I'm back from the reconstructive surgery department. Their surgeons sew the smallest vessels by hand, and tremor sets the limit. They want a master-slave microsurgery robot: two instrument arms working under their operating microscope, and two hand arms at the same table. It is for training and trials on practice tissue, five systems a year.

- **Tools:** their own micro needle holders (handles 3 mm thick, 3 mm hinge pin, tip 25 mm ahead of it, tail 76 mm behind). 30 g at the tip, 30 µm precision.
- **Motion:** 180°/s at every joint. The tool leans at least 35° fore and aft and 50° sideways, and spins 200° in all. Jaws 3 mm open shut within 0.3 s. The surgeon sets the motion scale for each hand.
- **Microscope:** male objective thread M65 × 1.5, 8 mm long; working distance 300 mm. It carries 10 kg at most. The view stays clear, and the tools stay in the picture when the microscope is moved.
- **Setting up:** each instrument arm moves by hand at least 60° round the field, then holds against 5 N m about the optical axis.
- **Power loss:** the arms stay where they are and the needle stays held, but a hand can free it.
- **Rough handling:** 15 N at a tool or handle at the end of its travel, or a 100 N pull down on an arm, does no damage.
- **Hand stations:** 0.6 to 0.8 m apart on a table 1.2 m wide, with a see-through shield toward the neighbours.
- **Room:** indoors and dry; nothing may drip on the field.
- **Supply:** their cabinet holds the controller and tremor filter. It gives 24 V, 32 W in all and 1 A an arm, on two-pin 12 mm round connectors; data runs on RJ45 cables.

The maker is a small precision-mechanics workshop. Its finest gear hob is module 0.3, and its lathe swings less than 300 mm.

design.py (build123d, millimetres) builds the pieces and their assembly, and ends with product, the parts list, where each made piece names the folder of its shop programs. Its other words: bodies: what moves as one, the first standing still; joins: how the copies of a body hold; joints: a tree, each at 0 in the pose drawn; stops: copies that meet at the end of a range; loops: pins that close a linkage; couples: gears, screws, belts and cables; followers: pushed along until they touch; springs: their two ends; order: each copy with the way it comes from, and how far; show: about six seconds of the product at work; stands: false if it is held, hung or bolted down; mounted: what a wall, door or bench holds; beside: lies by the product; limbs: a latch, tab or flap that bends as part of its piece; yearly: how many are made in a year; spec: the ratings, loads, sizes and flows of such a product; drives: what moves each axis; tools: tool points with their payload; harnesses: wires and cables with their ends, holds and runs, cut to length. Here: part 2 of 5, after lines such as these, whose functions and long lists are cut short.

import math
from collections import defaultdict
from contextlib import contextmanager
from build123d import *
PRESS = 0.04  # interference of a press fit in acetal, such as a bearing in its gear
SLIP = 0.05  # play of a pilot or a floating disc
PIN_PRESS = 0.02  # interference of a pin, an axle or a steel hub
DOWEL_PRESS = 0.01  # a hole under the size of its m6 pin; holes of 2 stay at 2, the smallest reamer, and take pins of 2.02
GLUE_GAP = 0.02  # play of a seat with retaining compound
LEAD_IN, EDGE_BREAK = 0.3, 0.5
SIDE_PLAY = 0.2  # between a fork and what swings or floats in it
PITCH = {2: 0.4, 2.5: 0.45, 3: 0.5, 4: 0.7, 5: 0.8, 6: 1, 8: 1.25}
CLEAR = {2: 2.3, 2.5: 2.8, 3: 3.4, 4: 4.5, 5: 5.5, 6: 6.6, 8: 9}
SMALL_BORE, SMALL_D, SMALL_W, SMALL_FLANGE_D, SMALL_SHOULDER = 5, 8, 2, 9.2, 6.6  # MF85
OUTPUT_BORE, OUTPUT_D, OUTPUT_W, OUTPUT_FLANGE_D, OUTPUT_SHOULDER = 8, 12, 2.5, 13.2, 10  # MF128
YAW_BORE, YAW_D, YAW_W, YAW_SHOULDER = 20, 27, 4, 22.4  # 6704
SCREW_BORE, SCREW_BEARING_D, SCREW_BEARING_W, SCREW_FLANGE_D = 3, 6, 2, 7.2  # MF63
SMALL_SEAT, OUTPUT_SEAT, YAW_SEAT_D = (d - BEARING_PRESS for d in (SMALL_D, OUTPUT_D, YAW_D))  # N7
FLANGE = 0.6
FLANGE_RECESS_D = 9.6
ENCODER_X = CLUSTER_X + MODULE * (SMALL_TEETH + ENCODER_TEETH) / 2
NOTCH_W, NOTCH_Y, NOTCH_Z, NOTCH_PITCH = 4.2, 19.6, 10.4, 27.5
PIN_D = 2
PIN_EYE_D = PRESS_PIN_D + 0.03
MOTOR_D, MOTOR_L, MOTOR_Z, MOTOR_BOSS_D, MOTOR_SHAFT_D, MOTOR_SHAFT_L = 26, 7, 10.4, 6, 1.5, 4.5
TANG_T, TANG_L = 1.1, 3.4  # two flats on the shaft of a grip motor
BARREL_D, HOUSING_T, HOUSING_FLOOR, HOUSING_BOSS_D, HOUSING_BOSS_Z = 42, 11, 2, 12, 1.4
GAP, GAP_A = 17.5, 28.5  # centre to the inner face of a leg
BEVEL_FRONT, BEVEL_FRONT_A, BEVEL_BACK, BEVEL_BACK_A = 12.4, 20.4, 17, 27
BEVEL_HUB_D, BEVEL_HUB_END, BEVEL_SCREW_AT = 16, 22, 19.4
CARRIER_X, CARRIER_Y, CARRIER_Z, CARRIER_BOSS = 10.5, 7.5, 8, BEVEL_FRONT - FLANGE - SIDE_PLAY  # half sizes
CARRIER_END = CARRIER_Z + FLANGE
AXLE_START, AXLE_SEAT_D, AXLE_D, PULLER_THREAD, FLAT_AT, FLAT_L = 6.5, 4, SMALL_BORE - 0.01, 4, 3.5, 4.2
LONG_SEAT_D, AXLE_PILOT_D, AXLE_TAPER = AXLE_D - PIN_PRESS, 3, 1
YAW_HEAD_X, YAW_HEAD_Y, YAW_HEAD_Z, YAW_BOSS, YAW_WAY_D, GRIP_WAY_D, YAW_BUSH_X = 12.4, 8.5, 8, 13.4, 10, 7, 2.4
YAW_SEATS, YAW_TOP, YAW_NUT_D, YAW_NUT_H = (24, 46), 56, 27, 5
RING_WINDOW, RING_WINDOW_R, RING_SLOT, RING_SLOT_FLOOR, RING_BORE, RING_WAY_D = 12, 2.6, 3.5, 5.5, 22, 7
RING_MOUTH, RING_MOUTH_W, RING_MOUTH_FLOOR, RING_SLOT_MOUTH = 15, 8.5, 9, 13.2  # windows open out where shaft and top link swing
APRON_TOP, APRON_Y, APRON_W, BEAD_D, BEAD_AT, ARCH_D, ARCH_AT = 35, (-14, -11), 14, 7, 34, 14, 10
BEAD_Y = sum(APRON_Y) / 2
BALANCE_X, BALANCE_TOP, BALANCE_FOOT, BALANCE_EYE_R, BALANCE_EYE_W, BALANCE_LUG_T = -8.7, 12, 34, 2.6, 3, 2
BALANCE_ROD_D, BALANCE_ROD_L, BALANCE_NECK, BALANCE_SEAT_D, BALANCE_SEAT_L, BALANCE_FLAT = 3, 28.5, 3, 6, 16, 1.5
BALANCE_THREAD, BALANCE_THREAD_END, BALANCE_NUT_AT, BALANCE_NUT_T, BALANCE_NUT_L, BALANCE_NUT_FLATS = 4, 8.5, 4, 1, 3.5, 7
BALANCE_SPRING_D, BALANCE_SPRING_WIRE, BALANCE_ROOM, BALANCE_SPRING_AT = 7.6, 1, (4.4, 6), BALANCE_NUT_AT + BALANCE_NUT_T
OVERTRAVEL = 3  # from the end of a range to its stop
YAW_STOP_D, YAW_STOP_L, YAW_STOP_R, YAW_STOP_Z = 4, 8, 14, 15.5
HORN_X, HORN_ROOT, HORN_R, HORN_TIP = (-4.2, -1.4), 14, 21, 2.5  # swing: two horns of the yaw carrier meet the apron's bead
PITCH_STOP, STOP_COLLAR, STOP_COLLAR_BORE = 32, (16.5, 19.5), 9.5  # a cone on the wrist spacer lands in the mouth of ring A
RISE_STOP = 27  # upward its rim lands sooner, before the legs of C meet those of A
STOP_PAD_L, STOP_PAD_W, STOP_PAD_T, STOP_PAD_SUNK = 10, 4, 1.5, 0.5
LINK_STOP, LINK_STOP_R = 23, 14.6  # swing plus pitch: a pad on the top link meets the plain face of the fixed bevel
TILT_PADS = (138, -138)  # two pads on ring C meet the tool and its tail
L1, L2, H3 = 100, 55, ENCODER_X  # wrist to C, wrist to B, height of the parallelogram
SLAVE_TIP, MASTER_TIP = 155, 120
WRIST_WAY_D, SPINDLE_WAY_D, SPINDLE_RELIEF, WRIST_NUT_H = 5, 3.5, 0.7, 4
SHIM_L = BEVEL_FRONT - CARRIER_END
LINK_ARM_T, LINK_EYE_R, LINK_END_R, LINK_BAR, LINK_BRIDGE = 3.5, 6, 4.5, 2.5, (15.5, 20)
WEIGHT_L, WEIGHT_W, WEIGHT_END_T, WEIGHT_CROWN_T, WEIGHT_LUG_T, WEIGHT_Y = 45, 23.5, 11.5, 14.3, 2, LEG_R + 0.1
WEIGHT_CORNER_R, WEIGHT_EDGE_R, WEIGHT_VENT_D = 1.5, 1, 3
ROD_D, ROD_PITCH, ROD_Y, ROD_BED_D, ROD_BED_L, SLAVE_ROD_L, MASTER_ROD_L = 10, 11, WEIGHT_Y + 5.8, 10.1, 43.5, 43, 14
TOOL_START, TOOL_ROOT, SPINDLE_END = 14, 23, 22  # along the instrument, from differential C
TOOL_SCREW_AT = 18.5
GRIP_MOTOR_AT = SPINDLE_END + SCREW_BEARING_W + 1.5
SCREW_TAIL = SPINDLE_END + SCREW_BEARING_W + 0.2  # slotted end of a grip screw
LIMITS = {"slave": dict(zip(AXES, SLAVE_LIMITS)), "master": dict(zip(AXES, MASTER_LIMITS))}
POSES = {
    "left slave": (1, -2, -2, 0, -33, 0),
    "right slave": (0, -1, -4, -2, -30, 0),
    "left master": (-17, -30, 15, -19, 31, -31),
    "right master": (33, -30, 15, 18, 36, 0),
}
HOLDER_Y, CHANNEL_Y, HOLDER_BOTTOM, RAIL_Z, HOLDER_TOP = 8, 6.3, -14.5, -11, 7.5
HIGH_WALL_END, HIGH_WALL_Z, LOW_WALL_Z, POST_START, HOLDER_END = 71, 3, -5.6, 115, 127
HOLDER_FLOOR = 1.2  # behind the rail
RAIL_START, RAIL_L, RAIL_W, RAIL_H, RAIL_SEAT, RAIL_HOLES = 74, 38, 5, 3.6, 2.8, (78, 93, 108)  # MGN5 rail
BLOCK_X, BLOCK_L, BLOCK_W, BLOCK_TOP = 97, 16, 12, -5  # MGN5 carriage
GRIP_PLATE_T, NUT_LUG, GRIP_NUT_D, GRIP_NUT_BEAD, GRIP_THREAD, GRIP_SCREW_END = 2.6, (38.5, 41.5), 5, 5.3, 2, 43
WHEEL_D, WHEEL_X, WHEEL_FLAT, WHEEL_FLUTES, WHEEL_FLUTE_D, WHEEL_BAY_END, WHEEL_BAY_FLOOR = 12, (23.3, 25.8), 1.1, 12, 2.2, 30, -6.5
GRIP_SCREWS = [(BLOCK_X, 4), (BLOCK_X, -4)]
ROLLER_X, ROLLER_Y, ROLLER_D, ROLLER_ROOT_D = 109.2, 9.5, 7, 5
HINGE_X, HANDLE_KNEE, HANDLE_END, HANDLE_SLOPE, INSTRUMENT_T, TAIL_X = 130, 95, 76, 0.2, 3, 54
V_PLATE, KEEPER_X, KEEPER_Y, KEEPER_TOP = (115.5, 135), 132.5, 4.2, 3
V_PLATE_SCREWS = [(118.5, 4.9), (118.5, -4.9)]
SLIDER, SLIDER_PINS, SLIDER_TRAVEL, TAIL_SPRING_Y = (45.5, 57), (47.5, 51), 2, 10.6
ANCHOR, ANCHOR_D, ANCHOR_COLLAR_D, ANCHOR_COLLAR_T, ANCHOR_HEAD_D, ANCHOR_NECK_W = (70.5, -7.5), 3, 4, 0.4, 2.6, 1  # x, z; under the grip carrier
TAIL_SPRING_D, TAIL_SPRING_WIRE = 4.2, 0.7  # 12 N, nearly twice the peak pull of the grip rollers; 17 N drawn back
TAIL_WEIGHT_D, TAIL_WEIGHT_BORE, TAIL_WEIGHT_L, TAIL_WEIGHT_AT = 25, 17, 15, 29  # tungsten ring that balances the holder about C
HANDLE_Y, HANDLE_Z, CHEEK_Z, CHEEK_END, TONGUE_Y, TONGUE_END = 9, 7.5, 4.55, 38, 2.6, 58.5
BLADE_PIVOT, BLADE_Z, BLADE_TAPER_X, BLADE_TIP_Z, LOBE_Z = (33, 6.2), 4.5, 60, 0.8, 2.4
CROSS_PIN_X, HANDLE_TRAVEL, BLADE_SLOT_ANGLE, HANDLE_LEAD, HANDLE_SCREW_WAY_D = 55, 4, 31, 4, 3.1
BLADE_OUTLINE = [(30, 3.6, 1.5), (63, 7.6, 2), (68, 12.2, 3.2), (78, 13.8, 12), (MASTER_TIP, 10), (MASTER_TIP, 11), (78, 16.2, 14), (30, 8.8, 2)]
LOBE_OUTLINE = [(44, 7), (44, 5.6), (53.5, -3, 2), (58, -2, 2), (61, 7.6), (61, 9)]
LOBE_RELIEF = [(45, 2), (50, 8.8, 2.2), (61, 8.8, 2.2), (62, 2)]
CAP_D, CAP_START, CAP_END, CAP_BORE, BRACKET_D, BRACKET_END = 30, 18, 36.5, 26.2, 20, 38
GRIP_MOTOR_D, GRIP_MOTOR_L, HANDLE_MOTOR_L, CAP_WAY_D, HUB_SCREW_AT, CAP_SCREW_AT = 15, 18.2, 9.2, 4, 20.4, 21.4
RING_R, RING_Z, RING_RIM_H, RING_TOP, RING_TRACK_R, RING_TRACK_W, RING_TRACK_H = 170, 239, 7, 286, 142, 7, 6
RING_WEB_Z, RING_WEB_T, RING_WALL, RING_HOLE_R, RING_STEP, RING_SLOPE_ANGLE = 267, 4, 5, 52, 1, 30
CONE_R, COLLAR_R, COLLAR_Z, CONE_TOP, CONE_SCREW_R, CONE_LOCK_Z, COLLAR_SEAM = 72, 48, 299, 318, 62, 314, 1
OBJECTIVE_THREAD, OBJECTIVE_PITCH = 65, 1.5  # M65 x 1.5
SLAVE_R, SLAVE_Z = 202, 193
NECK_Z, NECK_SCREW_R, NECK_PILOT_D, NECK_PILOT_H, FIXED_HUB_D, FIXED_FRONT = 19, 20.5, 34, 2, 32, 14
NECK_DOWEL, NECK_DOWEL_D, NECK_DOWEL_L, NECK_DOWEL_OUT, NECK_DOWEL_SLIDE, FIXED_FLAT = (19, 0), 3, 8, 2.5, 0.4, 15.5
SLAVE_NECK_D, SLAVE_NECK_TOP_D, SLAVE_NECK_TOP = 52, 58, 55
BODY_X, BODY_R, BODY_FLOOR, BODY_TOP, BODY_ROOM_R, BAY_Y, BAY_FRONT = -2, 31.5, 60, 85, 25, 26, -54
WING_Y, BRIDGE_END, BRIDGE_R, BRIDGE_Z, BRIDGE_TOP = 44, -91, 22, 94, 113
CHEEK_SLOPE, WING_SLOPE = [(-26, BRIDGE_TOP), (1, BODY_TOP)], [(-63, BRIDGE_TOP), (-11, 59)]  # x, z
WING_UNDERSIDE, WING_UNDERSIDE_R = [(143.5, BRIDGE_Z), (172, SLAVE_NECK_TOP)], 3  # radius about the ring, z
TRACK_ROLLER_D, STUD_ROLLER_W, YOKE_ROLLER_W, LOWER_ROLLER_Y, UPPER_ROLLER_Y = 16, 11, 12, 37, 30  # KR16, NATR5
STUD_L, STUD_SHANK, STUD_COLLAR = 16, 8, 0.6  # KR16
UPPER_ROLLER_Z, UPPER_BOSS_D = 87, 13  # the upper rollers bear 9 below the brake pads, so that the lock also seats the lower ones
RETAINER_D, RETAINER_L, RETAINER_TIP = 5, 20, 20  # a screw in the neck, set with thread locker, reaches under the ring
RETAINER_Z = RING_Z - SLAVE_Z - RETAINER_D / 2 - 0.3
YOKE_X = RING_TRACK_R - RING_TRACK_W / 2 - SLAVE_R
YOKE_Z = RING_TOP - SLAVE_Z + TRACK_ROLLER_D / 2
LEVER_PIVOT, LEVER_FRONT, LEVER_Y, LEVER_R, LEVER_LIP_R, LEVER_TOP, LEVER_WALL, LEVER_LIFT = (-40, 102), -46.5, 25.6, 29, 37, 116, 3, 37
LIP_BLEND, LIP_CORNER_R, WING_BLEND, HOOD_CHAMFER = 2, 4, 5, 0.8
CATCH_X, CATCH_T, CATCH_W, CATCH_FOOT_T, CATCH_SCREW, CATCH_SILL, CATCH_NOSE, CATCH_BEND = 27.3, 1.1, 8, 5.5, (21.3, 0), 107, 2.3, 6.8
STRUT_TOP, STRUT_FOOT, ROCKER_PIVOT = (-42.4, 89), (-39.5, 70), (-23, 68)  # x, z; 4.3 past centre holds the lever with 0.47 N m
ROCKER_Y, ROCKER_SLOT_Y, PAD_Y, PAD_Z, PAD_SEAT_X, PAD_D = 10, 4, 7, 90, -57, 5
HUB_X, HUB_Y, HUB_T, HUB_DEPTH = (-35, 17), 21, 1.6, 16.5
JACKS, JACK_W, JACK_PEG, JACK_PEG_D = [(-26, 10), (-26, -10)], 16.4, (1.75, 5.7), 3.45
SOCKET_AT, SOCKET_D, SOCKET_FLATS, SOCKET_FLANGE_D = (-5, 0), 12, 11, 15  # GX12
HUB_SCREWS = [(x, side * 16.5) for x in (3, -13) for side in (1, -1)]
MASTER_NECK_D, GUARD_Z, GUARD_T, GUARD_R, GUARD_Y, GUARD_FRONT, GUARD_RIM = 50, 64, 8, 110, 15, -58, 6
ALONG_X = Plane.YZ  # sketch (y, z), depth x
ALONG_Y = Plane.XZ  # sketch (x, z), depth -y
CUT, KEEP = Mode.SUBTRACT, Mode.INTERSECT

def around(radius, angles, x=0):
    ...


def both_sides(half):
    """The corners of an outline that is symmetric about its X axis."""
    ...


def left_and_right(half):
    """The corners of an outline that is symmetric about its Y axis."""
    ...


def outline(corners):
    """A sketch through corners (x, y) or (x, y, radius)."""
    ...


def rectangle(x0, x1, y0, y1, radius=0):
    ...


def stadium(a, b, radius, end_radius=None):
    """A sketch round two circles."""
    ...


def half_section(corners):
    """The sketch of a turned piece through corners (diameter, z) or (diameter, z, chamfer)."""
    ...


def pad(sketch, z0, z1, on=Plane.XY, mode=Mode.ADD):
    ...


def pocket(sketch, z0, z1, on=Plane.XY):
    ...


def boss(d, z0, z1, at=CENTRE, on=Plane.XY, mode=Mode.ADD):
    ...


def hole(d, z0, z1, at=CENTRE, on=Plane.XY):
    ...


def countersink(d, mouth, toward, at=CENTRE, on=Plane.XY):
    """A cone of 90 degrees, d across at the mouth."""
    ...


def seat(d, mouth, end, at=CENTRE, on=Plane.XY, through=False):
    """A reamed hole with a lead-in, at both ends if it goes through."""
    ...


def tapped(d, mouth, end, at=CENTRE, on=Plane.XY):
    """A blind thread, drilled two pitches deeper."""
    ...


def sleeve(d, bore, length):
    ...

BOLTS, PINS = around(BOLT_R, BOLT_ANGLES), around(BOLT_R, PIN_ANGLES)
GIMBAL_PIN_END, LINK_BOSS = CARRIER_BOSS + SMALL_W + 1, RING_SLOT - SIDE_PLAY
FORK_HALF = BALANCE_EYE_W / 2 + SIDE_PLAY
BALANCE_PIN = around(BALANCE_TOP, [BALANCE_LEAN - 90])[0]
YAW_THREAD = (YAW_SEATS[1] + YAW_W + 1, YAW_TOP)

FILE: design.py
YAW_SHAFT = [(YAW_SHOULDER, YAW_HEAD_Z), (YAW_SHOULDER, YAW_SEATS[0]), (YAW_BORE, YAW_SEATS[0]), (YAW_BORE, YAW_THREAD[0] - 2),
             (18.4, YAW_THREAD[0] - 2), (18.4, YAW_THREAD[0]), (YAW_BORE, YAW_THREAD[0]), (YAW_BORE, YAW_TOP, 0.7), (YAW_WAY_D, YAW_TOP, 1)]


def horns():
    """The side view of the two horns, whose faces the apron's bead meets just past the ends of swing."""
    (forward, back), face = LIMITS["slave"]["swing"], BEAD_D / 2
    bead = math.degrees(math.atan2(BEAD_AT - H3, BEAD_Y))

    def at(swing, along, across, *radius):
        spot = Vector(along, across).rotate(Axis.Z, bead + swing)
        return (spot.X, spot.Y, *radius)

    front, rear = ([at(swing, HORN_ROOT, side * face, 3.1), at(swing, HORN_R, side * face), at(swing, HORN_R, side * (face + HORN_TIP), 1)]
                   for swing, side in ((forward - OVERTRAVEL, -1), (back + OVERTRAVEL, 1)))
    head = [(YAW_HEAD_Y, -YAW_HEAD_Z), (YAW_HEAD_Y, YAW_HEAD_Z), (-YAW_SHOULDER / 2 - 1, YAW_HEAD_Z)]
    return outline([*reversed(front), at((forward + back) / 2, HORN_ROOT + 1, 0, 10), *rear, *head])


def make_yaw_carrier():
    """The carrier of differential A with its hollow shaft, the horns of the swing stop and the fork of the balance strut."""
    pin, outer = BALANCE_PIN, BALANCE_X - FORK_HALF
    with BuildPart() as part:
        Box(2 * YAW_HEAD_X, 2 * YAW_HEAD_Y, 2 * YAW_HEAD_Z)
        boss(SMALL_SHOULDER, -YAW_BOSS, YAW_BOSS, on=ALONG_X)
        revolve(half_section([*YAW_SHAFT, (YAW_WAY_D, YAW_HEAD_Z)]), Axis.Z)
        pad(horns(), *HORN_X, ALONG_X)
        for span in ((outer - BALANCE_LUG_T, outer), (BALANCE_X + FORK_HALF, HORN_X[0])):
            pad(stadium(pin, (pin[0], -YAW_HEAD_Z), BALANCE_EYE_R), *span, ALONG_X)
        hole(YAW_WAY_D, -YAW_HEAD_Z / 2, YAW_HEAD_Z)
        hole(GRIP_WAY_D, -YAW_HEAD_Z, LEAD_IN - YAW_HEAD_Z / 2, [(YAW_BUSH_X, 0)])
        hole(GRIP_WAY_D, YAW_WAY_D / 2 - 2, YAW_HEAD_Y, [(YAW_BUSH_X, 0)], ALONG_Y)
        hole(AXLE_PILOT_D, -YAW_BOSS, YAW_BOSS, on=ALONG_X)
        for side in (1, -1):
            hole(LONG_SEAT_D - 0.2, side * AXLE_START, side * YAW_BOSS, on=ALONG_X)
            hole(LONG_SEAT_D, side * (AXLE_START + AXLE_TAPER / 2), side * YAW_BOSS, on=ALONG_X)
        hole(PIN_D, -YAW_BOSS, 0, [pin], ALONG_X)
        hole(YAW_STOP_D - DOWEL_PRESS, 0, YAW_STOP_R, [(0, YAW_STOP_Z)], ALONG_Y)
    return part.part


BALANCE_ROD = [(0, -BALANCE_EYE_R), (2 * BALANCE_EYE_R, -BALANCE_EYE_R, 0.8), (2 * BALANCE_EYE_R, BALANCE_NECK), (BALANCE_ROD_D - SLIP, BALANCE_NECK),
               (BALANCE_ROD_D - SLIP, BALANCE_NUT_AT), (BALANCE_THREAD, BALANCE_NUT_AT), (BALANCE_THREAD, BALANCE_THREAD_END, LEAD_IN),
               (BALANCE_ROD_D - SLIP, BALANCE_THREAD_END), (BALANCE_ROD_D - SLIP, BALANCE_ROD_L, LEAD_IN), (0, BALANCE_ROD_L)]
BALANCE_PILOT_D = BALANCE_SPRING_D - 2 * BALANCE_SPRING_WIRE - SIDE_PLAY
BALANCE_NUT = [(BALANCE_THREAD, 0), (BALANCE_SPRING_D, 0), (BALANCE_SPRING_D, BALANCE_NUT_T), (BALANCE_PILOT_D, BALANCE_NUT_T),
               (BALANCE_PILOT_D, BALANCE_NUT_L, LEAD_IN), (BALANCE_THREAD, BALANCE_NUT_L)]
BALANCE_SEAT = [(0, -BALANCE_SEAT_L / 2), (BALANCE_SEAT_D - 2 * SLIP, -BALANCE_SEAT_L / 2, LEAD_IN),
                (BALANCE_SEAT_D - 2 * SLIP, BALANCE_SEAT_L / 2, LEAD_IN), (0, BALANCE_SEAT_L / 2)]


def make_balance_rod():
    """Z runs down the strut from its eye."""
    with BuildPart() as part:
        revolve(half_section(BALANCE_ROD), Axis.Z)
        for x in (BALANCE_EYE_W / 2, -BALANCE_EYE_W / 2 - 2):
            pocket(rectangle(x, x + 2, -BALANCE_SPRING_D, BALANCE_SPRING_D), -BALANCE_EYE_R, BALANCE_NECK)
        hole(PIN_EYE_D, -BALANCE_EYE_R, BALANCE_EYE_R, on=ALONG_X)
    return part.part


def make_balance_nut():
    """Seats and centres the spring. A turn either way trims the strut by 2 N, until the arm stays put at both ends of swing."""
    with BuildPart() as part:
        revolve(half_section(BALANCE_NUT), Axis.Z)
        pad(hexagon(BALANCE_NUT_FLATS), 0, BALANCE_NUT_L, mode=KEEP)
    return part.part


def make_balance_seat():
    """A trunnion in ring A; the balance rod slides through it along X."""
    with BuildPart() as part:
        revolve(half_section(BALANCE_SEAT), Axis.Z)
        pocket(rectangle(BALANCE_FLAT, BALANCE_SEAT_D, -BALANCE_SEAT_D, BALANCE_SEAT_D), -BALANCE_ROOM[0], BALANCE_ROOM[0])
        hole(BALANCE_ROD_D, -BALANCE_SEAT_D, BALANCE_SEAT_D, on=ALONG_X)
    return part.part


def balance_spring_length(arm):
    foot = around(BALANCE_FOOT, [POSES[arm][1] - 90])[0]
    return round(math.dist(BALANCE_PIN, foot) - BALANCE_FLAT - BALANCE_SPRING_AT, 2)


def make_slave_balance_spring():
    return sleeve(BALANCE_SPRING_D, BALANCE_SPRING_D - 2 * BALANCE_SPRING_WIRE, balance_spring_length("left slave"))


def make_master_balance_spring():
    return sleeve(BALANCE_SPRING_D, BALANCE_SPRING_D - 2 * BALANCE_SPRING_WIRE, balance_spring_length("right master"))


YAW_NUT = [(YAW_BORE, 0), (YAW_SHOULDER + 1, 0), (YAW_SHOULDER + 1, 0.6), (YAW_NUT_D, 0.6), (YAW_NUT_D, YAW_NUT_H, LEAD_IN), (YAW_BORE, YAW_NUT_H)]


def make_yaw_nut():
    with BuildPart() as part:
        revolve(half_section(YAW_NUT), Axis.Z)
        hole(1.5, YAW_NUT_H - 2.5, YAW_NUT_H, around((YAW_BORE + YAW_NUT_D) / 4, (90, 270)))  # for a pin spanner
    return part.part


def make_yaw_spacer():
    return sleeve(YAW_SHOULDER + 1, YAW_BORE + 0.1, YAW_SEATS[1] - YAW_SEATS[0] - YAW_W)


def connector_ring(gap):
    """What all three connector rings share; X points away from the differential."""
    half = gap - HOUSING_T
    boss(BARREL_D, -half, half)
    for side in (1, -1):
        tapped(2.5, side * half, side * (half - 7), BOLTS)
        hole(PIN_D, side * half, side * (half - 6.5), PINS)
    return half


def trunnion_seats(inside, half):
    """The bearings are slid in against the bosses and bonded under a preload; their flanges stay clear."""
    for side in (1, -1):
        hole(FLANGE_RECESS_D, side * half, side * (inside + SMALL_W - FLANGE - 0.1))
    hole(SMALL_D + GLUE_GAP, -half, half)


def stop_cone_r(z):
    stop = math.radians(PITCH_STOP)
    return (RING_MOUTH - z * math.sin(stop)) / math.cos(stop)


def make_connector_ring_a():
    rise, rim = math.radians(RISE_STOP), STOP_COLLAR[0]
    lip = rim * math.sin(rise) + stop_cone_r(rim) * math.cos(rise)
    with BuildPart() as part:
        half = connector_ring(GAP_A)
        apron = (Face(Wire.make_circle(BARREL_D / 2)) + rectangle(-APRON_TOP, 0, *APRON_Y)).face()  # shields the wires
        pad(apron.fillet_2d(3.2, [v for v in apron.vertices() if -APRON_TOP + 1 < v.X < 0]), -APRON_W / 2, APRON_W / 2)
        wall, foot, (room_z, room_y) = CARRIER_BOSS + SIDE_PLAY, BALANCE_FOOT - H3, BALANCE_ROOM
        pocket(rectangle(-RING_WINDOW, RING_WINDOW, -wall, wall, RING_WINDOW_R + 0.6), -BARREL_D, BARREL_D, ALONG_Y)
        hole(ARCH_D, RING_MOUTH_FLOOR, BARREL_D, [(-ARCH_AT, 0), (ARCH_AT, 0)], ALONG_Y)
        pocket(rectangle(-RING_MOUTH, lip, -RING_MOUTH_W, RING_MOUTH_W, 5.2), -BARREL_D, -RING_MOUTH_FLOOR, ALONG_Y)
        # Bed of the balance strut
        seat(BALANCE_SEAT_D, -half, half, [(foot, 0)], through=True)
        pocket(rectangle(-room_y, room_y, BALANCE_X - room_z, BALANCE_X + room_z, 3.2), -BARREL_D, foot + 0.5, ALONG_X)
        hole(BALANCE_SEAT_D + 0.5, foot, 3 - RING_WINDOW, [(0, BALANCE_X)], ALONG_X)
        trunnion_seats(CARRIER_BOSS, half)
    return part.part


def make_apron_bead():
    with BuildPart() as part:
        boss(BEAD_D, -APRON_W / 2, APRON_W / 2, [(-BEAD_AT, BEAD_Y)])
        pocket(rectangle(-APRON_TOP, 0, *APRON_Y), -APRON_W / 2, APRON_W / 2)
    return part.part


def make_connector_ring_b():
    with BuildPart() as part:
        half = connector_ring(GAP)
        pocket(rectangle(-RING_WINDOW, RING_WINDOW, -RING_SLOT, RING_SLOT, RING_WINDOW_R + 0.5), -RING_SLOT_FLOOR, BARREL_D, ALONG_Y)
        pocket(rectangle(-BARREL_D, BARREL_D, -RING_SLOT, RING_SLOT), RING_SLOT_MOUTH, BARREL_D, ALONG_Y)
        trunnion_seats(LINK_BOSS, half)
    return part.part


RING_SCREW = [((RING_BORE + BARREL_D) / 4, 0)]
TILT_PAD_SEATS = [Rot(0, 0, angle) * Pos(BARREL_D / 2 - STOP_PAD_SUNK, 0) * Rot(0, 90, 0) for angle in TILT_PADS]
LINK_PAD_SEAT = Rot(-LINK_STOP, 0, 0) * Pos(0, LINK_STOP_R, FIXED_FRONT - STOP_PAD_T)


def make_stop_pad():
    with BuildPart() as part:
        extrude(rectangle(-STOP_PAD_L / 2, STOP_PAD_L / 2, -STOP_PAD_W / 2, STOP_PAD_W / 2), STOP_PAD_T)
    return part.part


def make_connector_ring_c():
    with BuildPart() as part:
        half = connector_ring(GAP)
        hole(RING_BORE, -half, half)
        hole(OUTPUT_BORE, 0, BARREL_D, on=ALONG_X)
        hole(RING_WAY_D, -BARREL_D, 0, on=ALONG_X)
        hole(2.5, 0, half, RING_SCREW)
        for flat in TILT_PAD_SEATS:
            pocket(rectangle(-half, half, -half, half), 0, 2 * STOP_PAD_SUNK, Plane(flat))
    return part.part


def make_top_link():
    inner = YAW_BOSS + FLANGE
    outer, (near, far) = inner + LINK_ARM_T, LINK_BRIDGE
    with BuildPart() as part:
        boss(2 * LINK_EYE_R, -outer, outer, on=ALONG_X)
        boss(2 * LINK_END_R, -outer, outer, [(L2, 0)], ALONG_X)
        pad(outline(both_sides([(3, 5), (7, LINK_BAR, 6), (L2 - 6, LINK_BAR, 6), (L2 - 2, 3.9)])), -outer, outer, ALONG_X)
        plan = [(inner, near, 2.2), (inner, -L2), (outer, -L2), (outer, far, 5), (LINK_BAR, far, 4), (LINK_BAR, 2 * L2)]
        pad(outline(left_and_right(plan)), -2 * LINK_EYE_R, 2 * LINK_EYE_R, mode=KEEP)
        boss(SMALL_SHOULDER, -LINK_BOSS, LINK_BOSS, [(L2, 0)], ALONG_X)
        high, low = ((LINK_PAD_SEAT * Pos(0, y)).position for y in (-STOP_PAD_W / 2, STOP_PAD_W / 2))  # seat of the stop pad
        pad(outline([(high.Y, 0), (low.Y, 0), (low.Y, low.Z), (high.Y, high.Z)]), -STOP_PAD_L / 2, STOP_PAD_L / 2, ALONG_X)
        hole(SMALL_SEAT, -outer, outer, on=ALONG_X)
        hole(SMALL_BORE, -outer, outer, [(L2, 0)], ALONG_X)
    return part.part


def make_link_spacer():
    return sleeve(SMALL_SHOULDER, SMALL_BORE + 0.1, BEVEL_FRONT_A - FLANGE - SIDE_PLAY - YAW_BOSS - SMALL_W)


WRIST_START, WRIST_COLLAR = ENCODER_X - L1 + RING_BORE / 2, ENCODER_X - L1 + BARREL_D / 2
WRIST_NUT_AT = L2 + BEVEL_FRONT
WRIST_THREAD = (WRIST_NUT_AT - 1.5, WRIST_NUT_AT + WRIST_NUT_H + 0.6)
COLLAR_LAND_D = STOP_COLLAR_BORE + 2 * PRESS
WRIST_FLATS = (ENCODER_X - L1 + RING_SCREW[0][0], L2 - BEVEL_SCREW_AT)


def set_screw_flat(z, angle=0):
    with Locations(Rot(0, 0, angle) * Pos(FLAT_AT + 1, 0, z)):
        Box(2, OUTPUT_BORE, FLAT_L, mode=CUT)


def make_stop_collar():
    """Z runs away from the wrist. At the pitch stops the cone lands on the roof or floor of ring A's mouth."""
    near, far = STOP_COLLAR
    cone = [(2 * stop_cone_r(z), z) for z in STOP_COLLAR]
    with BuildPart() as part:
        revolve(half_section([(STOP_COLLAR_BORE, near), *cone, (STOP_COLLAR_BORE, far)]), Axis.Z)
    return part.part


def make_wrist_shaft():
    """From C's connector ring through the gimbal to B; Z runs backward from the wrist."""
    with BuildPart() as part:
        revolve(half_section([(WRIST_WAY_D, WRIST_START), (OUTPUT_BORE + PIN_PRESS, WRIST_START, 0.5), (OUTPUT_BORE + PIN_PRESS, WRIST_COLLAR),
                              (OUTPUT_SHOULDER, WRIST_COLLAR), (OUTPUT_SHOULDER, -CARRIER_END), (OUTPUT_BORE, -CARRIER_END),
                              (OUTPUT_BORE, WRIST_THREAD[1], 0.5), (WRIST_WAY_D, WRIST_THREAD[1], 0.4)]), Axis.Z)
        set_screw_flat(WRIST_FLATS[0])
        set_screw_flat(WRIST_FLATS[1], 90)
    return part.part


def make_wrist_spacer():
    bore, shoulder, end = OUTPUT_BORE + 0.1, STOP_COLLAR[1], L2 - BEVEL_HUB_END
    with BuildPart() as part:
        revolve(half_section([(bore, CARRIER_END), (COLLAR_LAND_D, CARRIER_END, 0.15), (COLLAR_LAND_D, shoulder), (OUTPUT_SHOULDER, shoulder),
                              (OUTPUT_SHOULDER, end), (bore, end)]), Axis.Z)
    return part.part


def make_bevel_shim():
    return sleeve(OUTPUT_SHOULDER, OUTPUT_BORE + 0.1, SHIM_L)


def make_spindle():
    """The output shaft of C; Z points to the tail."""
    with BuildPart() as part:
        revolve(half_section([(SPINDLE_WAY_D, -SPINDLE_END), (OUTPUT_BORE - 0.02, -SPINDLE_END, 0.5), (OUTPUT_BORE - 0.02, -TOOL_START),
                              (OUTPUT_SHOULDER, -TOOL_START), (OUTPUT_SHOULDER, -CARRIER_END), (OUTPUT_BORE, -CARRIER_END),
                              (OUTPUT_BORE, SPINDLE_END, LEAD_IN), (SPINDLE_WAY_D, SPINDLE_END, SPINDLE_RELIEF)]), Axis.Z)
        set_screw_flat(BEVEL_SCREW_AT - 0.5, -90)
        set_screw_flat(-TOOL_SCREW_AT, -90)
    return part.part


WEIGHT_LUGS = [(side * NOTCH_PITCH / 2, NOTCH_Y) for side in (1, -1)]
ROD_BEDS = [(ROD_Y, side * ROD_PITCH / 2) for side in (1, -1)]


def make_counterweight():
    """Hangs on two cover screws of B by its lugs. X runs along the leg from the cluster, and the beds of the rods open toward -X."""
    half, low, high = WEIGHT_L / 2, -WEIGHT_W / 2, WEIGHT_W / 2
    ends = [(side * half, WEIGHT_Y + WEIGHT_END_T) for side in (1, -1)]
    with BuildPart() as part:
        with BuildSketch(Plane.XY.offset(low)) as section:
            with BuildLine():
                Polyline(ends[1], (-half, WEIGHT_Y), (half, WEIGHT_Y), ends[0])
                ThreePointArc(ends[0], (0, WEIGHT_Y + WEIGHT_CROWN_T), ends[1])
            make_face()
            fillet(section.vertices().group_by(Axis.Y)[-1], WEIGHT_CORNER_R)
        extrude(amount=high - low)
        fillet([edge for edge in part.edges().filter_by(Plane.XY) if edge.center().Y > WEIGHT_Y + 1], WEIGHT_EDGE_R)
        for x, y in WEIGHT_LUGS:
            pad(stadium((x, y), (x, WEIGHT_Y + 2), NOTCH_W / 2 - 0.15), -WEIGHT_LUG_T / 2, WEIGHT_LUG_T / 2)
        hole(CLEAR[2], low, high, WEIGHT_LUGS)
        hole(ROD_BED_D, -half, ROD_BED_L - half, ROD_BEDS, ALONG_X)
        for face, (y, z) in zip((high, low), ROD_BEDS):
            hole(WEIGHT_VENT_D, face, z, [(x, y) for x, _ in WEIGHT_LUGS])
    return part.part


# ================================================================ instrument holder
def make_holder_frame():
    side_view = [(TOOL_START, -HOLDER_TOP), (TOOL_ROOT - 1, HOLDER_BOTTOM), (HOLDER_END - 6, HOLDER_BOTTOM), (HOLDER_END, RAIL_Z),
                 (HOLDER_END, LOW_WALL_Z), (HIGH_WALL_END + 3, LOW_WALL_Z, 3.2), (HIGH_WALL_END, HIGH_WALL_Z),
                 (TOOL_ROOT + 1.5, HIGH_WALL_Z, 3.2), (TOOL_ROOT - 2, HOLDER_TOP), (TOOL_START, HOLDER_TOP)]
    with BuildPart() as part:
        pad(outline(side_view), -HOLDER_Y, HOLDER_Y, ALONG_Y)
        pocket(rectangle(TOOL_ROOT, POST_START, -CHANNEL_Y, CHANNEL_Y, 3.2), RAIL_Z, HOLDER_TOP)
        pocket(rectangle(SPINDLE_END, WHEEL_BAY_END, -CHANNEL_Y, CHANNEL_Y, 1.6), WHEEL_BAY_FLOOR, HOLDER_TOP)
        seat(OUTPUT_BORE, TOOL_START, TOOL_ROOT + 1, on=ALONG_X)
        hole(2.5, 0, HOLDER_TOP, [(TOOL_SCREW_AT, 0)])
        pocket(rectangle(TOOL_ROOT, RAIL_START, -CHANNEL_Y, CHANNEL_Y, 3.2), HOLDER_BOTTOM + HOLDER_FLOOR, RAIL_Z)
        hole(2, HOLDER_BOTTOM, LOW_WALL_Z, [(x, 0) for x in RAIL_HOLES[::2]])
        hole(CLEAR[2], HOLDER_BOTTOM, LOW_WALL_Z, V_PLATE_SCREWS)
        countersink(4.5, HOLDER_BOTTOM, LOW_WALL_Z, V_PLATE_SCREWS)
        pocket(stadium((SLIDER_PINS[0] - SLIDER_TRAVEL, 0), (SLIDER_PINS[1] + 1, 0), PIN_D / 2 + 0.04), -HOLDER_Y, HOLDER_Y, ALONG_Y)
        hole(ANCHOR_D, -HOLDER_Y, HOLDER_Y, [ANCHOR], ALONG_Y)
    return part.part


ROLLERS = [(ROLLER_X, ROLLER_Y), (ROLLER_X, -ROLLER_Y)]
GRIP_PLATE_TOP = BLOCK_TOP + GRIP_PLATE_T

def make_grip_carrier():
    plan = [(NUT_LUG[0], 4), (84, 4, 4), (87, 5.9, 2), (ROLLER_X - 8, 5.9, 3.2), (ROLLER_X - 2, ROLLER_Y + 2.6, 1),
            (ROLLER_X + 4, ROLLER_Y + 2.6, 2)]
    with BuildPart() as part:
        pad(outline(both_sides(plan)), BLOCK_TOP, GRIP_PLATE_TOP)
        pocket(rectangle(NUT_LUG[1], HANDLE_END, -5, 5), BLOCK_TOP + 2, GRIP_PLATE_TOP)
        pad(rectangle(*NUT_LUG, -4, 4), GRIP_PLATE_TOP, 4)
        hole(GRIP_NUT_D, *NUT_LUG, on=ALONG_X)
        hole(PIN_D, BLOCK_TOP, GRIP_PLATE_TOP, ROLLERS)
        hole(CLEAR[2], BLOCK_TOP, GRIP_PLATE_TOP, GRIP_SCREWS)
        countersink(4.5, GRIP_PLATE_TOP, BLOCK_TOP, GRIP_SCREWS)
    return part.part


NUT_SHANK_D, NUT_SHANK_L = GRIP_NUT_D - SIDE_PLAY, NUT_LUG[1] - NUT_LUG[0]
GRIP_NUT = [(GRIP_THREAD, -1.5), (7.5, -1.5), (7.5, 0), (NUT_SHANK_D, 0), (NUT_SHANK_D, NUT_SHANK_L), (GRIP_NUT_BEAD, NUT_SHANK_L),
            (GRIP_NUT_BEAD, NUT_SHANK_L + 0.8, 0.4), (GRIP_THREAD, NUT_SHANK_L + 0.8)]


def make_grip_nut():
    """It floats in the lug, behind which its bead snaps out. Its flange draws the carrier back, and a flat keeps it from turning."""
    with BuildPart() as part:
        revolve(half_section(GRIP_NUT), Axis.Z)
        pocket(rectangle(-5, BLOCK_TOP + 2 + SIDE_PLAY / 2, -5, 5), -2, 0)
    return part.part


SCREW_JOURNAL = [(0, -SCREW_TAIL), (SCREW_BORE - GLUE_GAP, -SCREW_TAIL, 0.15), (SCREW_BORE - GLUE_GAP, -SPINDLE_END), (SCREW_BORE, -SPINDLE_END)]
GRIP_SCREW = [*SCREW_JOURNAL, (SCREW_BORE, WHEEL_X[1]), (GRIP_THREAD, WHEEL_X[1]), (GRIP_THREAD, GRIP_SCREW_END, LEAD_IN), (0, GRIP_SCREW_END)]


def slotted_screw(section):
    """A ball bearing on its tail takes the thrust; the motor's tang only turns it."""
    half = TANG_T / 2 + SLIP
    with BuildPart() as part:
        revolve(half_section(section), Axis.Z)
        pocket(rectangle(-SCREW_BORE, SCREW_BORE, -half, half), -SCREW_TAIL, TANG_L + 0.1 - SCREW_TAIL)
    return part.part


def make_grip_screw():
    screw = slotted_screw(GRIP_SCREW)
    with BuildPart() as part:
        add(screw)
        pocket(rectangle(WHEEL_FLAT, SCREW_BORE, -SCREW_BORE, SCREW_BORE), *WHEEL_X)
    return part.part


def make_release_wheel():
    """Sits on the flat of the grip screw, and stands out of the holder's open side."""
    bore = (Face(Wire.make_circle(SCREW_BORE / 2 + SLIP)) & rectangle(-SCREW_BORE, WHEEL_FLAT + SLIP, -SCREW_BORE, SCREW_BORE)).face()
    with BuildPart() as part:
        boss(WHEEL_D, *WHEEL_X)
        hole(WHEEL_FLUTE_D, *WHEEL_X, around(WHEEL_D / 2 + 0.5, range(0, 360, 360 // WHEEL_FLUTES)))
        pocket(bore.fillet_2d(0.55, bore.vertices()), *WHEEL_X)
    return part.part


def make_grip_roller():
    with BuildPart() as part:
        revolve(half_section([(PIN_D + SLIP, GRIP_PLATE_TOP + 0.1), (ROLLER_D, GRIP_PLATE_TOP + 0.1), (ROLLER_D, -2), (ROLLER_ROOT_D, 0),
                              (ROLLER_D, 2), (ROLLER_D, 2.4), (PIN_D + SLIP, 2.4)]), Axis.Z)
    return part.part


def make_roller_pin():
    with BuildPart() as part:
        revolve(half_section([(0, BLOCK_TOP), (PIN_D - GLUE_GAP, BLOCK_TOP, LEAD_IN), (PIN_D - GLUE_GAP, 2.5), (4, 2.5), (4, 3.5, LEAD_IN), (0, 3.5)]), Axis.Z)
    return part.part


def make_v_plate():
    """The instrument goes in jaws first, under the keeper; a wide slot leads its hinge pin forward into the V."""
    top, flank, (start, end) = -INSTRUMENT_T / 2 - 0.1, 1.53 * math.sqrt(2), V_PLATE
    with BuildPart() as part:
        pad(outline(both_sides([(start, HOLDER_Y), (HINGE_X, HOLDER_Y, 4), (end, 6, 1)])), LOW_WALL_Z, KEEPER_TOP)
        pocket(rectangle(start, KEEPER_X, -HOLDER_Y, HOLDER_Y), top, KEEPER_TOP)
        pocket(rectangle(-KEEPER_Y, KEEPER_Y, top, -top, 1.1), KEEPER_X, end, ALONG_X)
        pocket(outline(both_sides([(HINGE_X + flank, 0, 1.05), (HINGE_X - 0.4, flank + 0.4, 1.4), (start, flank + 0.4)])), LOW_WALL_Z, top)
        hole(2, LOW_WALL_Z, top, V_PLATE_SCREWS)
    return part.part


def make_u_slider():
    with BuildPart() as part:
        pad(rectangle(*SLIDER, 0.1 - CHANNEL_Y, CHANNEL_Y - 0.1), -2.6, 2.6)
        pocket(stadium((TAIL_X + 3.2, 0), (TAIL_X + 10, 0), 3.2), -1.25, 3)
        hole(PIN_D, -CHANNEL_Y, CHANNEL_Y, [(SLIDER_PINS[1], 0)], ALONG_Y)
        tapped(2, -CHANNEL_Y, -0.4, [(SLIDER_PINS[0], 0)], ALONG_Y)
    return part.part


ANCHOR_NECK = (TAIL_SPRING_Y - ANCHOR_NECK_W / 2, TAIL_SPRING_Y + ANCHOR_NECK_W / 2)


def make_spring_anchor():
    """Pressed through both walls of the holder up to its collar; the tail spring hooks into its neck."""
    shank, collar, (low, high) = ANCHOR_D + PIN_PRESS, HOLDER_Y + ANCHOR_COLLAR_T, ANCHOR_NECK
    with BuildPart() as part:
        revolve(half_section([(0, -HOLDER_Y), (shank, -HOLDER_Y, LEAD_IN), (shank, HOLDER_Y), (ANCHOR_COLLAR_D, HOLDER_Y), (ANCHOR_COLLAR_D, collar),
                              (ANCHOR_HEAD_D, collar), (ANCHOR_HEAD_D, low), (PIN_D, low), (PIN_D, high), (ANCHOR_HEAD_D, high),
                              (ANCHOR_HEAD_D, high + 1, LEAD_IN), (0, high + 1)]), Axis.Z)
    return part.part


TAIL_SPRING_L = round(math.dist((SLIDER_PINS[0], 0), ANCHOR) + PIN_D + TAIL_SPRING_WIRE, 2)  # its hooks lie round the far sides of both posts


def make_tail_spring():
    radius, wire = TAIL_SPRING_D / 2, TAIL_SPRING_WIRE
    eyes, hook = [(0, radius - wire / 2), (0, TAIL_SPRING_L - radius + wire / 2)], TAIL_SPRING_D - 2 * wire
    with BuildPart() as part:
        pad(rectangle(SLIP - radius, radius - SLIP, 0, TAIL_SPRING_L, radius - wire), -wire / 2, wire / 2, ALONG_Y)
        pocket(stadium(*eyes, radius - wire), -wire / 2, wire / 2, ALONG_Y)
        boss(TAIL_SPRING_D, hook, TAIL_SPRING_L - hook)
        hole(TAIL_SPRING_D - 2 * wire - SLIP, hook, TAIL_SPRING_L - hook)
    return part.part


SCREW_FLANGE_TOP = SPINDLE_END + FLANGE  # bracket and motor seat clamp the flange of the screw's bearing on the spindle
GRIP_BRACKET = [(BEVEL_HUB_D, CAP_START), (BRACKET_D, CAP_START), (BRACKET_D, TAIL_WEIGHT_AT), (TAIL_WEIGHT_BORE - SLIP, TAIL_WEIGHT_AT),
                (TAIL_WEIGHT_BORE - SLIP, BRACKET_END, LEAD_IN), (GRIP_MOTOR_D + 0.1, BRACKET_END, LEAD_IN), (GRIP_MOTOR_D + 0.1, GRIP_MOTOR_AT),
                (MOTOR_BOSS_D, GRIP_MOTOR_AT), (MOTOR_BOSS_D, SCREW_FLANGE_TOP), (BEVEL_HUB_D, SCREW_FLANGE_TOP)]


def make_grip_motor_bracket():
    with BuildPart() as part:
        revolve(half_section(GRIP_BRACKET), Axis.Z)
        hole(2, 0, BRACKET_D, [(0, HUB_SCREW_AT)], ALONG_X)
    return part.part


# ================================================================ master handle
BLADE_PIVOTS = [BLADE_PIVOT, (BLADE_PIVOT[0], -BLADE_PIVOT[1])]
BLADE_SLOT = around(1, [180 - BLADE_SLOT_ANGLE])[0]


def make_handle_body():
    plan = [(TOOL_START, HANDLE_Y - 2), (TOOL_ROOT, HANDLE_Y), (CHEEK_END - 2, HANDLE_Y, 3), (CHEEK_END + 3, TONGUE_Y, 4.2), (TONGUE_END, TONGUE_Y, 2)]
    with BuildPart() as part:
        pad(outline(both_sides(plan)), -HANDLE_Z, HANDLE_Z)
        pocket(rectangle(BLADE_PIVOT[0] - 7, 2 * TONGUE_END, -CHEEK_Z, CHEEK_Z, 3.2), -HANDLE_Y, HANDLE_Y, ALONG_Y)
        seat(OUTPUT_BORE, TOOL_START, TOOL_ROOT + 1, on=ALONG_X)
        hole(HANDLE_SCREW_WAY_D, TOOL_START, BLADE_PIVOT[0], on=ALONG_X)
        hole(2.5, 0, HANDLE_Z, [(TOOL_SCREW_AT, 0)])
        hole(PIN_D, -HANDLE_Z, HANDLE_Z, BLADE_PIVOTS)
        pocket(stadium((CROSS_PIN_X - HANDLE_TRAVEL, 0), (CROSS_PIN_X, 0), PIN_D / 2 + 0.04), -HANDLE_Z, HANDLE_Z)
    return part.part


def make_handle_blade():
    slot = [(CROSS_PIN_X + k * BLADE_SLOT[0], k * BLADE_SLOT[1]) for k in (-0.3, HANDLE_TRAVEL + 0.4)]
    with BuildPart() as part:
        pad(outline(BLADE_OUTLINE), -BLADE_Z, BLADE_Z)
        pad(outline(LOBE_OUTLINE), LOBE_Z, BLADE_Z)
        pocket(outline(LOBE_RELIEF), -BLADE_Z, 0.1 - LOBE_Z)
        for side in (1, -1):
            pocket(outline([(BLADE_TAPER_X, side * BLADE_Z), (MASTER_TIP, side * BLADE_TIP_Z), (MASTER_TIP, side * BLADE_Z)]), -20, 20, ALONG_Y)
        hole(PIN_EYE_D, -BLADE_Z, BLADE_Z, [BLADE_PIVOT])
        pocket(stadium(*slot, PIN_D / 2 + 0.04), 0, BLADE_Z)
    return part.part


def make_handle_motor_seat():
    with BuildPart() as part:
        revolve(half_section([(BEVEL_HUB_D, CAP_START), (CAP_D, CAP_START), (CAP_D, CAP_START + 1), (CAP_BORE - SLIP, CAP_START + 1),
                              (CAP_BORE - SLIP, GRIP_MOTOR_AT, 0.5), (MOTOR_BOSS_D, GRIP_MOTOR_AT), (MOTOR_BOSS_D, SCREW_FLANGE_TOP),
                              (BEVEL_HUB_D, SCREW_FLANGE_TOP)]), Axis.Z)
        hole(2.5, 0, CAP_D, [(0, HUB_SCREW_AT)], ALONG_X)
    return part.part


def make_handle_cap():
    with BuildPart() as part:
        revolve(half_section([(CAP_BORE, CAP_START + 1), (CAP_D, CAP_START + 1), (CAP_D, CAP_END, 0.6), (CAP_WAY_D, CAP_END, 0.6),
                              (CAP_WAY_D, CAP_END - 1.5), (CAP_BORE, CAP_END - 1.5)]), Axis.Z)
        hole(2, 0, CAP_D, [(0, CAP_SCREW_AT)], ALONG_X)
    return part.part


# ================================================================ necks
NECK_SCREWS = around(NECK_SCREW_R, (45, -45, 135, -135))
NECK_SET_SCREW_Z = NECK_Z + 2.6


def neck(d, top_d, top, retainer=False):
    lower, upper = YAW_SEATS
    pilot, end, waist = NECK_PILOT_D - SLIP, top + NECK_PILOT_H, YAW_D - 2
    with BuildPart() as part:
        revolve(half_section([(FIXED_HUB_D, NECK_Z, LEAD_IN), (d, NECK_Z, 0.5), (top_d, top - 4), (top_d, top), (pilot, top), (pilot, end, LEAD_IN),
                              (YAW_NUT_D + 2, end), (YAW_NUT_D + 2, upper + YAW_W), (YAW_SEAT_D, upper + YAW_W, LEAD_IN), (YAW_SEAT_D, upper),
                              (waist, upper), (waist, lower + YAW_W), (YAW_SEAT_D, lower + YAW_W), (YAW_SEAT_D, lower, LEAD_IN), (FIXED_HUB_D, lower)]), Axis.Z)
        tapped(3, top, top - 7, NECK_SCREWS)
        hole(2.5, 0, top_d, [(0, NECK_SET_SCREW_Z)], ALONG_Y)
        dowel_top = NECK_Z - NECK_DOWEL_OUT + NECK_DOWEL_L
        hole(NECK_DOWEL_D - DOWEL_PRESS, NECK_Z, dowel_top, [NECK_DOWEL])
        hole(NECK_DOWEL_D - 0.1, NECK_Z, dowel_top + 1, [NECK_DOWEL])
        if retainer:
            tapped(RETAINER_D, top_d / 2, RETAINER_TIP - 2 * PITCH[RETAINER_D], [(0, RETAINER_Z)], ALONG_Y)
    return part.part


def make_slave_neck():
    return neck(SLAVE_NECK_D, SLAVE_NECK_TOP_D, SLAVE_NECK_TOP, retainer=True)


def make_master_neck():
    return neck(MASTER_NECK_D, MASTER_NECK_D, GUARD_Z)


# ================================================================ suspension ring and slave base
CONE_SCREWS = around(CONE_SCREW_R, range(30, 360, 60))
INNER_TRACK_R = RING_TRACK_R - RING_TRACK_W
LOWER_ROLLERS, UPPER_ROLLERS = (
    [(math.sqrt(radius**2 - y**2) - SLAVE_R, side * y) for side in (1, -1)]
    for radius, y in ((RING_R + TRACK_ROLLER_D / 2, LOWER_ROLLER_Y), (INNER_TRACK_R - TRACK_ROLLER_D / 2 - SLIP, UPPER_ROLLER_Y))
)
RIM_TOP, TRACK_Z, WEB_UNDERSIDE = RING_Z + RING_RIM_H, RING_TOP - RING_TRACK_H, RING_WEB_Z - RING_WEB_T
RING_LEAN = math.tan(math.radians(RING_SLOPE_ANGLE))
RIM_R = RING_TRACK_R + (TRACK_Z - RIM_TOP - RING_STEP) * RING_LEAN
RING_SLOPE = [(RIM_R, RIM_TOP + RING_STEP), (RING_TRACK_R, TRACK_Z)]
RING_INNER_SLOPE = [(RIM_R - RING_WALL - (WEB_UNDERSIDE - RIM_TOP) * RING_LEAN, WEB_UNDERSIDE), (RIM_R - RING_WALL, RIM_TOP)]


def make_suspension_ring():
    # Larger than the lathe's swing, and so milled from plate, with a flank that a 60 degree cutter finishes
    section = [(RING_R, RING_Z, 0.5), (RING_R, RIM_TOP, 0.5), (RIM_R, RIM_TOP), *RING_SLOPE, (RING_TRACK_R, RING_TOP, 0.5),
               (INNER_TRACK_R, RING_TOP, 0.5), (INNER_TRACK_R, RING_WEB_Z), (RING_HOLE_R, RING_WEB_Z, 0.5), (RING_HOLE_R, WEB_UNDERSIDE),
               *RING_INNER_SLOPE, (RIM_R - RING_WALL, RING_Z, 0.5)]
    with BuildPart() as part:
        revolve(half_section([(2 * r, *rest) for r, *rest in section]), Axis.Z)
        hole(CLEAR[4], WEB_UNDERSIDE, RING_WEB_Z, CONE_SCREWS)
    return part.part


def make_cone_adapter():
    pilot, low, bore = 2 * RING_HOLE_R - 2 * SLIP, RING_WEB_Z - 3, 2 * RING_HOLE_R - 6
    root = 2 * (COLLAR_R - COLLAR_SEAM)
    seam = [(root, COLLAR_Z), (root, COLLAR_Z + COLLAR_SEAM), (2 * COLLAR_R, COLLAR_Z + COLLAR_SEAM)]
    with BuildPart() as part:
        revolve(half_section([(bore, low, EDGE_BREAK), (pilot, low, 0.5), (pilot, RING_WEB_Z), (2 * CONE_R, RING_WEB_Z), (2 * CONE_R, RING_WEB_Z + 1),
                              (2 * COLLAR_R, COLLAR_Z), *seam, (2 * COLLAR_R, CONE_TOP, 1), (OBJECTIVE_THREAD, CONE_TOP),
                              (OBJECTIVE_THREAD, CONE_TOP - 8), (2 * COLLAR_R - 12, CONE_TOP - 8), (2 * COLLAR_R - 12, COLLAR_Z),
                              (bore, COLLAR_Z - 10)]), Axis.Z)
        tapped(4, RING_WEB_Z, RING_WEB_Z + 7, CONE_SCREWS)
        hole(4, -CONE_R, 0, [(0, CONE_LOCK_Z)], ALONG_Y)  # a set screw locks the objective thread
    return part.part


def over_wing():
    """The side view of what is cut away over a wing of the carriage."""
    (x0, z0), (x1, z1) = WING_SLOPE
    return outline([(2 * x0 - x1, 2 * z0 - z1), (2 * x1 - x0, 2 * z1 - z0), (2 * x1 - x0, 2 * z0 - z1)])


def wing_cut(side):
    with BuildPart() as cut:
        pad(over_wing(), side * BODY_R, side * WING_Y, ALONG_Y)
        fillet(cut.faces().sort_by(Axis.Y)[-1 if side > 0 else 0].edges(), WING_BLEND)
    return cut.part


def ring_room():
    """Bridge and wings clear the ring's top and flank."""
    (r0, top), (r1, low) = WING_UNDERSIDE
    with BuildPart() as cut:
        section = [(-SLAVE_R, low), (r1 - SLAVE_R, low), (r0 - SLAVE_R, top, WING_UNDERSIDE_R), (-SLAVE_R, top)]
        revolve(ALONG_Y * outline(section), Axis((-SLAVE_R, 0, 0), UP))
    return cut.part


def make_ring_carriage():
    low, cuts = SLAVE_NECK_TOP, [ring_room(), wing_cut(1), wing_cut(-1)]
    plan = [(BODY_X, BODY_R), (-14, BODY_R, 10), (-23, WING_Y, 9), (BRIDGE_END, WING_Y, BRIDGE_R)]
    with BuildPart() as part:
        pad(outline(both_sides(plan)), low, BRIDGE_TOP)
        boss(2 * BODY_R, low, BRIDGE_TOP, [(BODY_X, 0)])
        # Side view: two flat cheeks slope down to the barrel, and the wings run out in them
        knee, foot = CHEEK_SLOPE
        over_cheeks = [(BAY_FRONT, BRIDGE_TOP), (*knee, 8), (*foot, 6.2), (BODY_R, BODY_TOP), (BODY_R, LEVER_TOP), (BAY_FRONT, LEVER_TOP)]
        pocket(outline(over_cheeks), -WING_Y, WING_Y, ALONG_Y)
        for cut in cuts:
            add(cut, mode=CUT)
        pocket(rectangle(BAY_FRONT, BODY_R, -BAY_Y, BAY_Y, 5.2), BODY_TOP, BRIDGE_TOP)
        # Rooms for the lock and the wires
        hole(2 * BODY_ROOM_R, BODY_FLOOR, BODY_TOP)
        pocket(rectangle(-36, 0, -19, 19, 6.2), BODY_FLOOR, BODY_TOP)
        pocket(rectangle(-63, -30, -ROCKER_Y - 3, ROCKER_Y + 3, 5.2), low, BRIDGE_Z)
        pocket(rectangle(0, CATCH_X, -CATCH_W / 2 - 4.4, CATCH_W / 2 + 4.4, 4.2), BODY_FLOOR, BODY_TOP)
        hole(3, low, BODY_FLOOR, [CATCH_SCREW])
        seat(NECK_PILOT_D, low, BODY_FLOOR)
        hole(CLEAR[3], low, BODY_FLOOR, NECK_SCREWS)
        # Five track rollers
        boss(UPPER_BOSS_D, UPPER_ROLLER_Z, BRIDGE_Z, UPPER_ROLLERS)
        hole(6, low, BRIDGE_TOP, LOWER_ROLLERS + UPPER_ROLLERS)
        hole(10, low + STUD_L, BRIDGE_TOP, LOWER_ROLLERS)
        pocket(rectangle(YOKE_X - YOKE_ROLLER_W / 2 - 0.1, YOKE_X + YOKE_ROLLER_W / 2 + 0.1, -13.5, 13.5, 5.2), BRIDGE_Z - 1, YOKE_Z + 9)
        hole(5 - DOWEL_PRESS, BRIDGE_END, BAY_FRONT, [(0, YOKE_Z)], ALONG_X)
        hole(4 - DOWEL_PRESS, -BODY_R, BODY_R, [LEVER_PIVOT], ALONG_Y)
    return part.part


def connector_openings(z0, z1):
    for x, y in JACKS:
        half = JACK_W / 2 + 0.6
        pocket(rectangle(x - half, x + half, y - half, y + half, 1.6), z0, z1)
    flat = SOCKET_FLATS / 2 + 0.1
    pocket(Pos(*SOCKET_AT) * (Face(Wire.make_circle(SOCKET_D / 2 + 0.15)) & rectangle(-SOCKET_D, SOCKET_D, -flat, flat)).face(), z0, z1)


def make_toggle_lever():
    """The hood of the slave base: it carries the hub board, and locks the carriage when it is down."""
    ceiling, inner, board = LEVER_TOP - LEVER_WALL, LEVER_Y - LEVER_WALL, LEVER_TOP - HUB_DEPTH
    with BuildPart() as part:
        boss(2 * LEVER_R, BODY_TOP, LEVER_TOP)
        boss(2 * LEVER_LIP_R, ceiling, LEVER_TOP)
        fillet(part.edges().filter_by(GeomType.CIRCLE).group_by(Axis.Z)[1].sort_by(SortBy.RADIUS)[0], LIP_BLEND)
        pad(rectangle(LEVER_FRONT, 0, -LEVER_Y, LEVER_Y), BODY_TOP, LEVER_TOP)
        pad(rectangle(LEVER_FRONT, 2 * LEVER_LIP_R, -LEVER_Y, LEVER_Y, 5), BODY_TOP, LEVER_TOP, mode=KEEP)
        fillet(part.edges().filter_by(Axis.Z).filter_by(lambda e: abs(e.center().Y) > 1).group_by(Axis.X)[-1], LIP_CORNER_R)
        chamfer(part.edges().group_by(Axis.Z)[-1], HOOD_CHAMFER)
        pocket(outline([(LEVER_FRONT, BODY_TOP), (LEVER_PIVOT[0], BODY_TOP), (LEVER_FRONT, BODY_TOP + 1.5)]), -LEVER_Y, LEVER_Y, ALONG_Y)
        room = [(LEVER_R - LEVER_WALL, 8, 8), (12, inner, 8), (2 * LEVER_FRONT, inner)]
        pocket(outline(both_sides(room)), BODY_TOP, board)
        ledges = [(LEVER_R - LEVER_WALL - 3, 13, 5), (-16.5, 13, 2), (-16.5, inner, 4.2), (2 * LEVER_FRONT, inner)]
        pocket(outline(both_sides(ledges)), board, ceiling)
        # Groove and window for the catch
        pocket(rectangle(LEVER_R / 2, CATCH_X + SIDE_PLAY, -CATCH_W / 2 - 3.3, CATCH_W / 2 + 3.3, 3.1), BODY_TOP, ceiling)
        pocket(rectangle(-CATCH_W / 2 - 1.8, CATCH_W / 2 + 1.8, CATCH_SILL, ceiling, 1.6), LEVER_R / 2, LEVER_LIP_R, ALONG_X)
        tapped(2.5, board, board + 6, HUB_SCREWS)
        connector_openings(ceiling, LEVER_TOP)
        hole(4 + SLIP, -LEVER_Y, LEVER_Y, [LEVER_PIVOT], ALONG_Y)
        hole(4 - DOWEL_PRESS, -LEVER_Y, LEVER_Y, [STRUT_TOP], ALONG_Y)
    return part.part


CATCH_ROOT = BODY_FLOOR + CATCH_FOOT_T + 2.1


def make_lever_catch():
    """Its flat heel lies over the sill of the lever's window. Pressed flush, its ramps let the lever pass up, and down again."""
    back, foot, toe = CATCH_X - CATCH_T, BODY_FLOOR + CATCH_FOOT_T, NECK_PILOT_D / 2 + 0.5
    heel, top, tip = CATCH_SILL + SIDE_PLAY, LEVER_TOP - LEVER_WALL - 0.4, LEVER_R + CATCH_NOSE
    side_view = [(toe, BODY_FLOOR), (CATCH_X, BODY_FLOOR), (CATCH_X, heel), (LEVER_R, heel), (tip, heel + CATCH_NOSE, 0.5),
                 (CATCH_X, top), (back, top), (back, foot, CATCH_ROOT - foot), (toe, foot)]
    with BuildPart() as part:
        pad(outline(side_view), -CATCH_W / 2, CATCH_W / 2, ALONG_Y)
        hole(CLEAR[3], BODY_FLOOR, foot, [CATCH_SCREW])
    return part.part


LEVER_PIN_L = 8


def make_lever_pin():
    """Pressed into the carriage; a puller screws into it."""
    with BuildPart() as part:
        revolve(half_section([(2, 0), (4 + DOWEL_PRESS, 0, LEAD_IN), (4 + DOWEL_PRESS, LEVER_PIN_L), (2, LEVER_PIN_L)]), Axis.Z)
    return part.part


def make_rocker_clevis():
    x, z = ROCKER_PIVOT
    with BuildPart() as part:
        pad(rectangle(x - 5, -11, -18, 18, 2), BODY_FLOOR, BODY_FLOOR + 2)
        for y in (ROCKER_Y + 0.1, -ROCKER_Y - 3.1):
            pad(rectangle(x - 4, x + 4, y, y + 3), BODY_FLOOR, z + 4)
        hole(3 - DOWEL_PRESS, -BODY_R, BODY_R, [ROCKER_PIVOT], ALONG_Y)
        hole(CLEAR[3], BODY_FLOOR, z, NECK_SCREWS[2:])
    return part.part
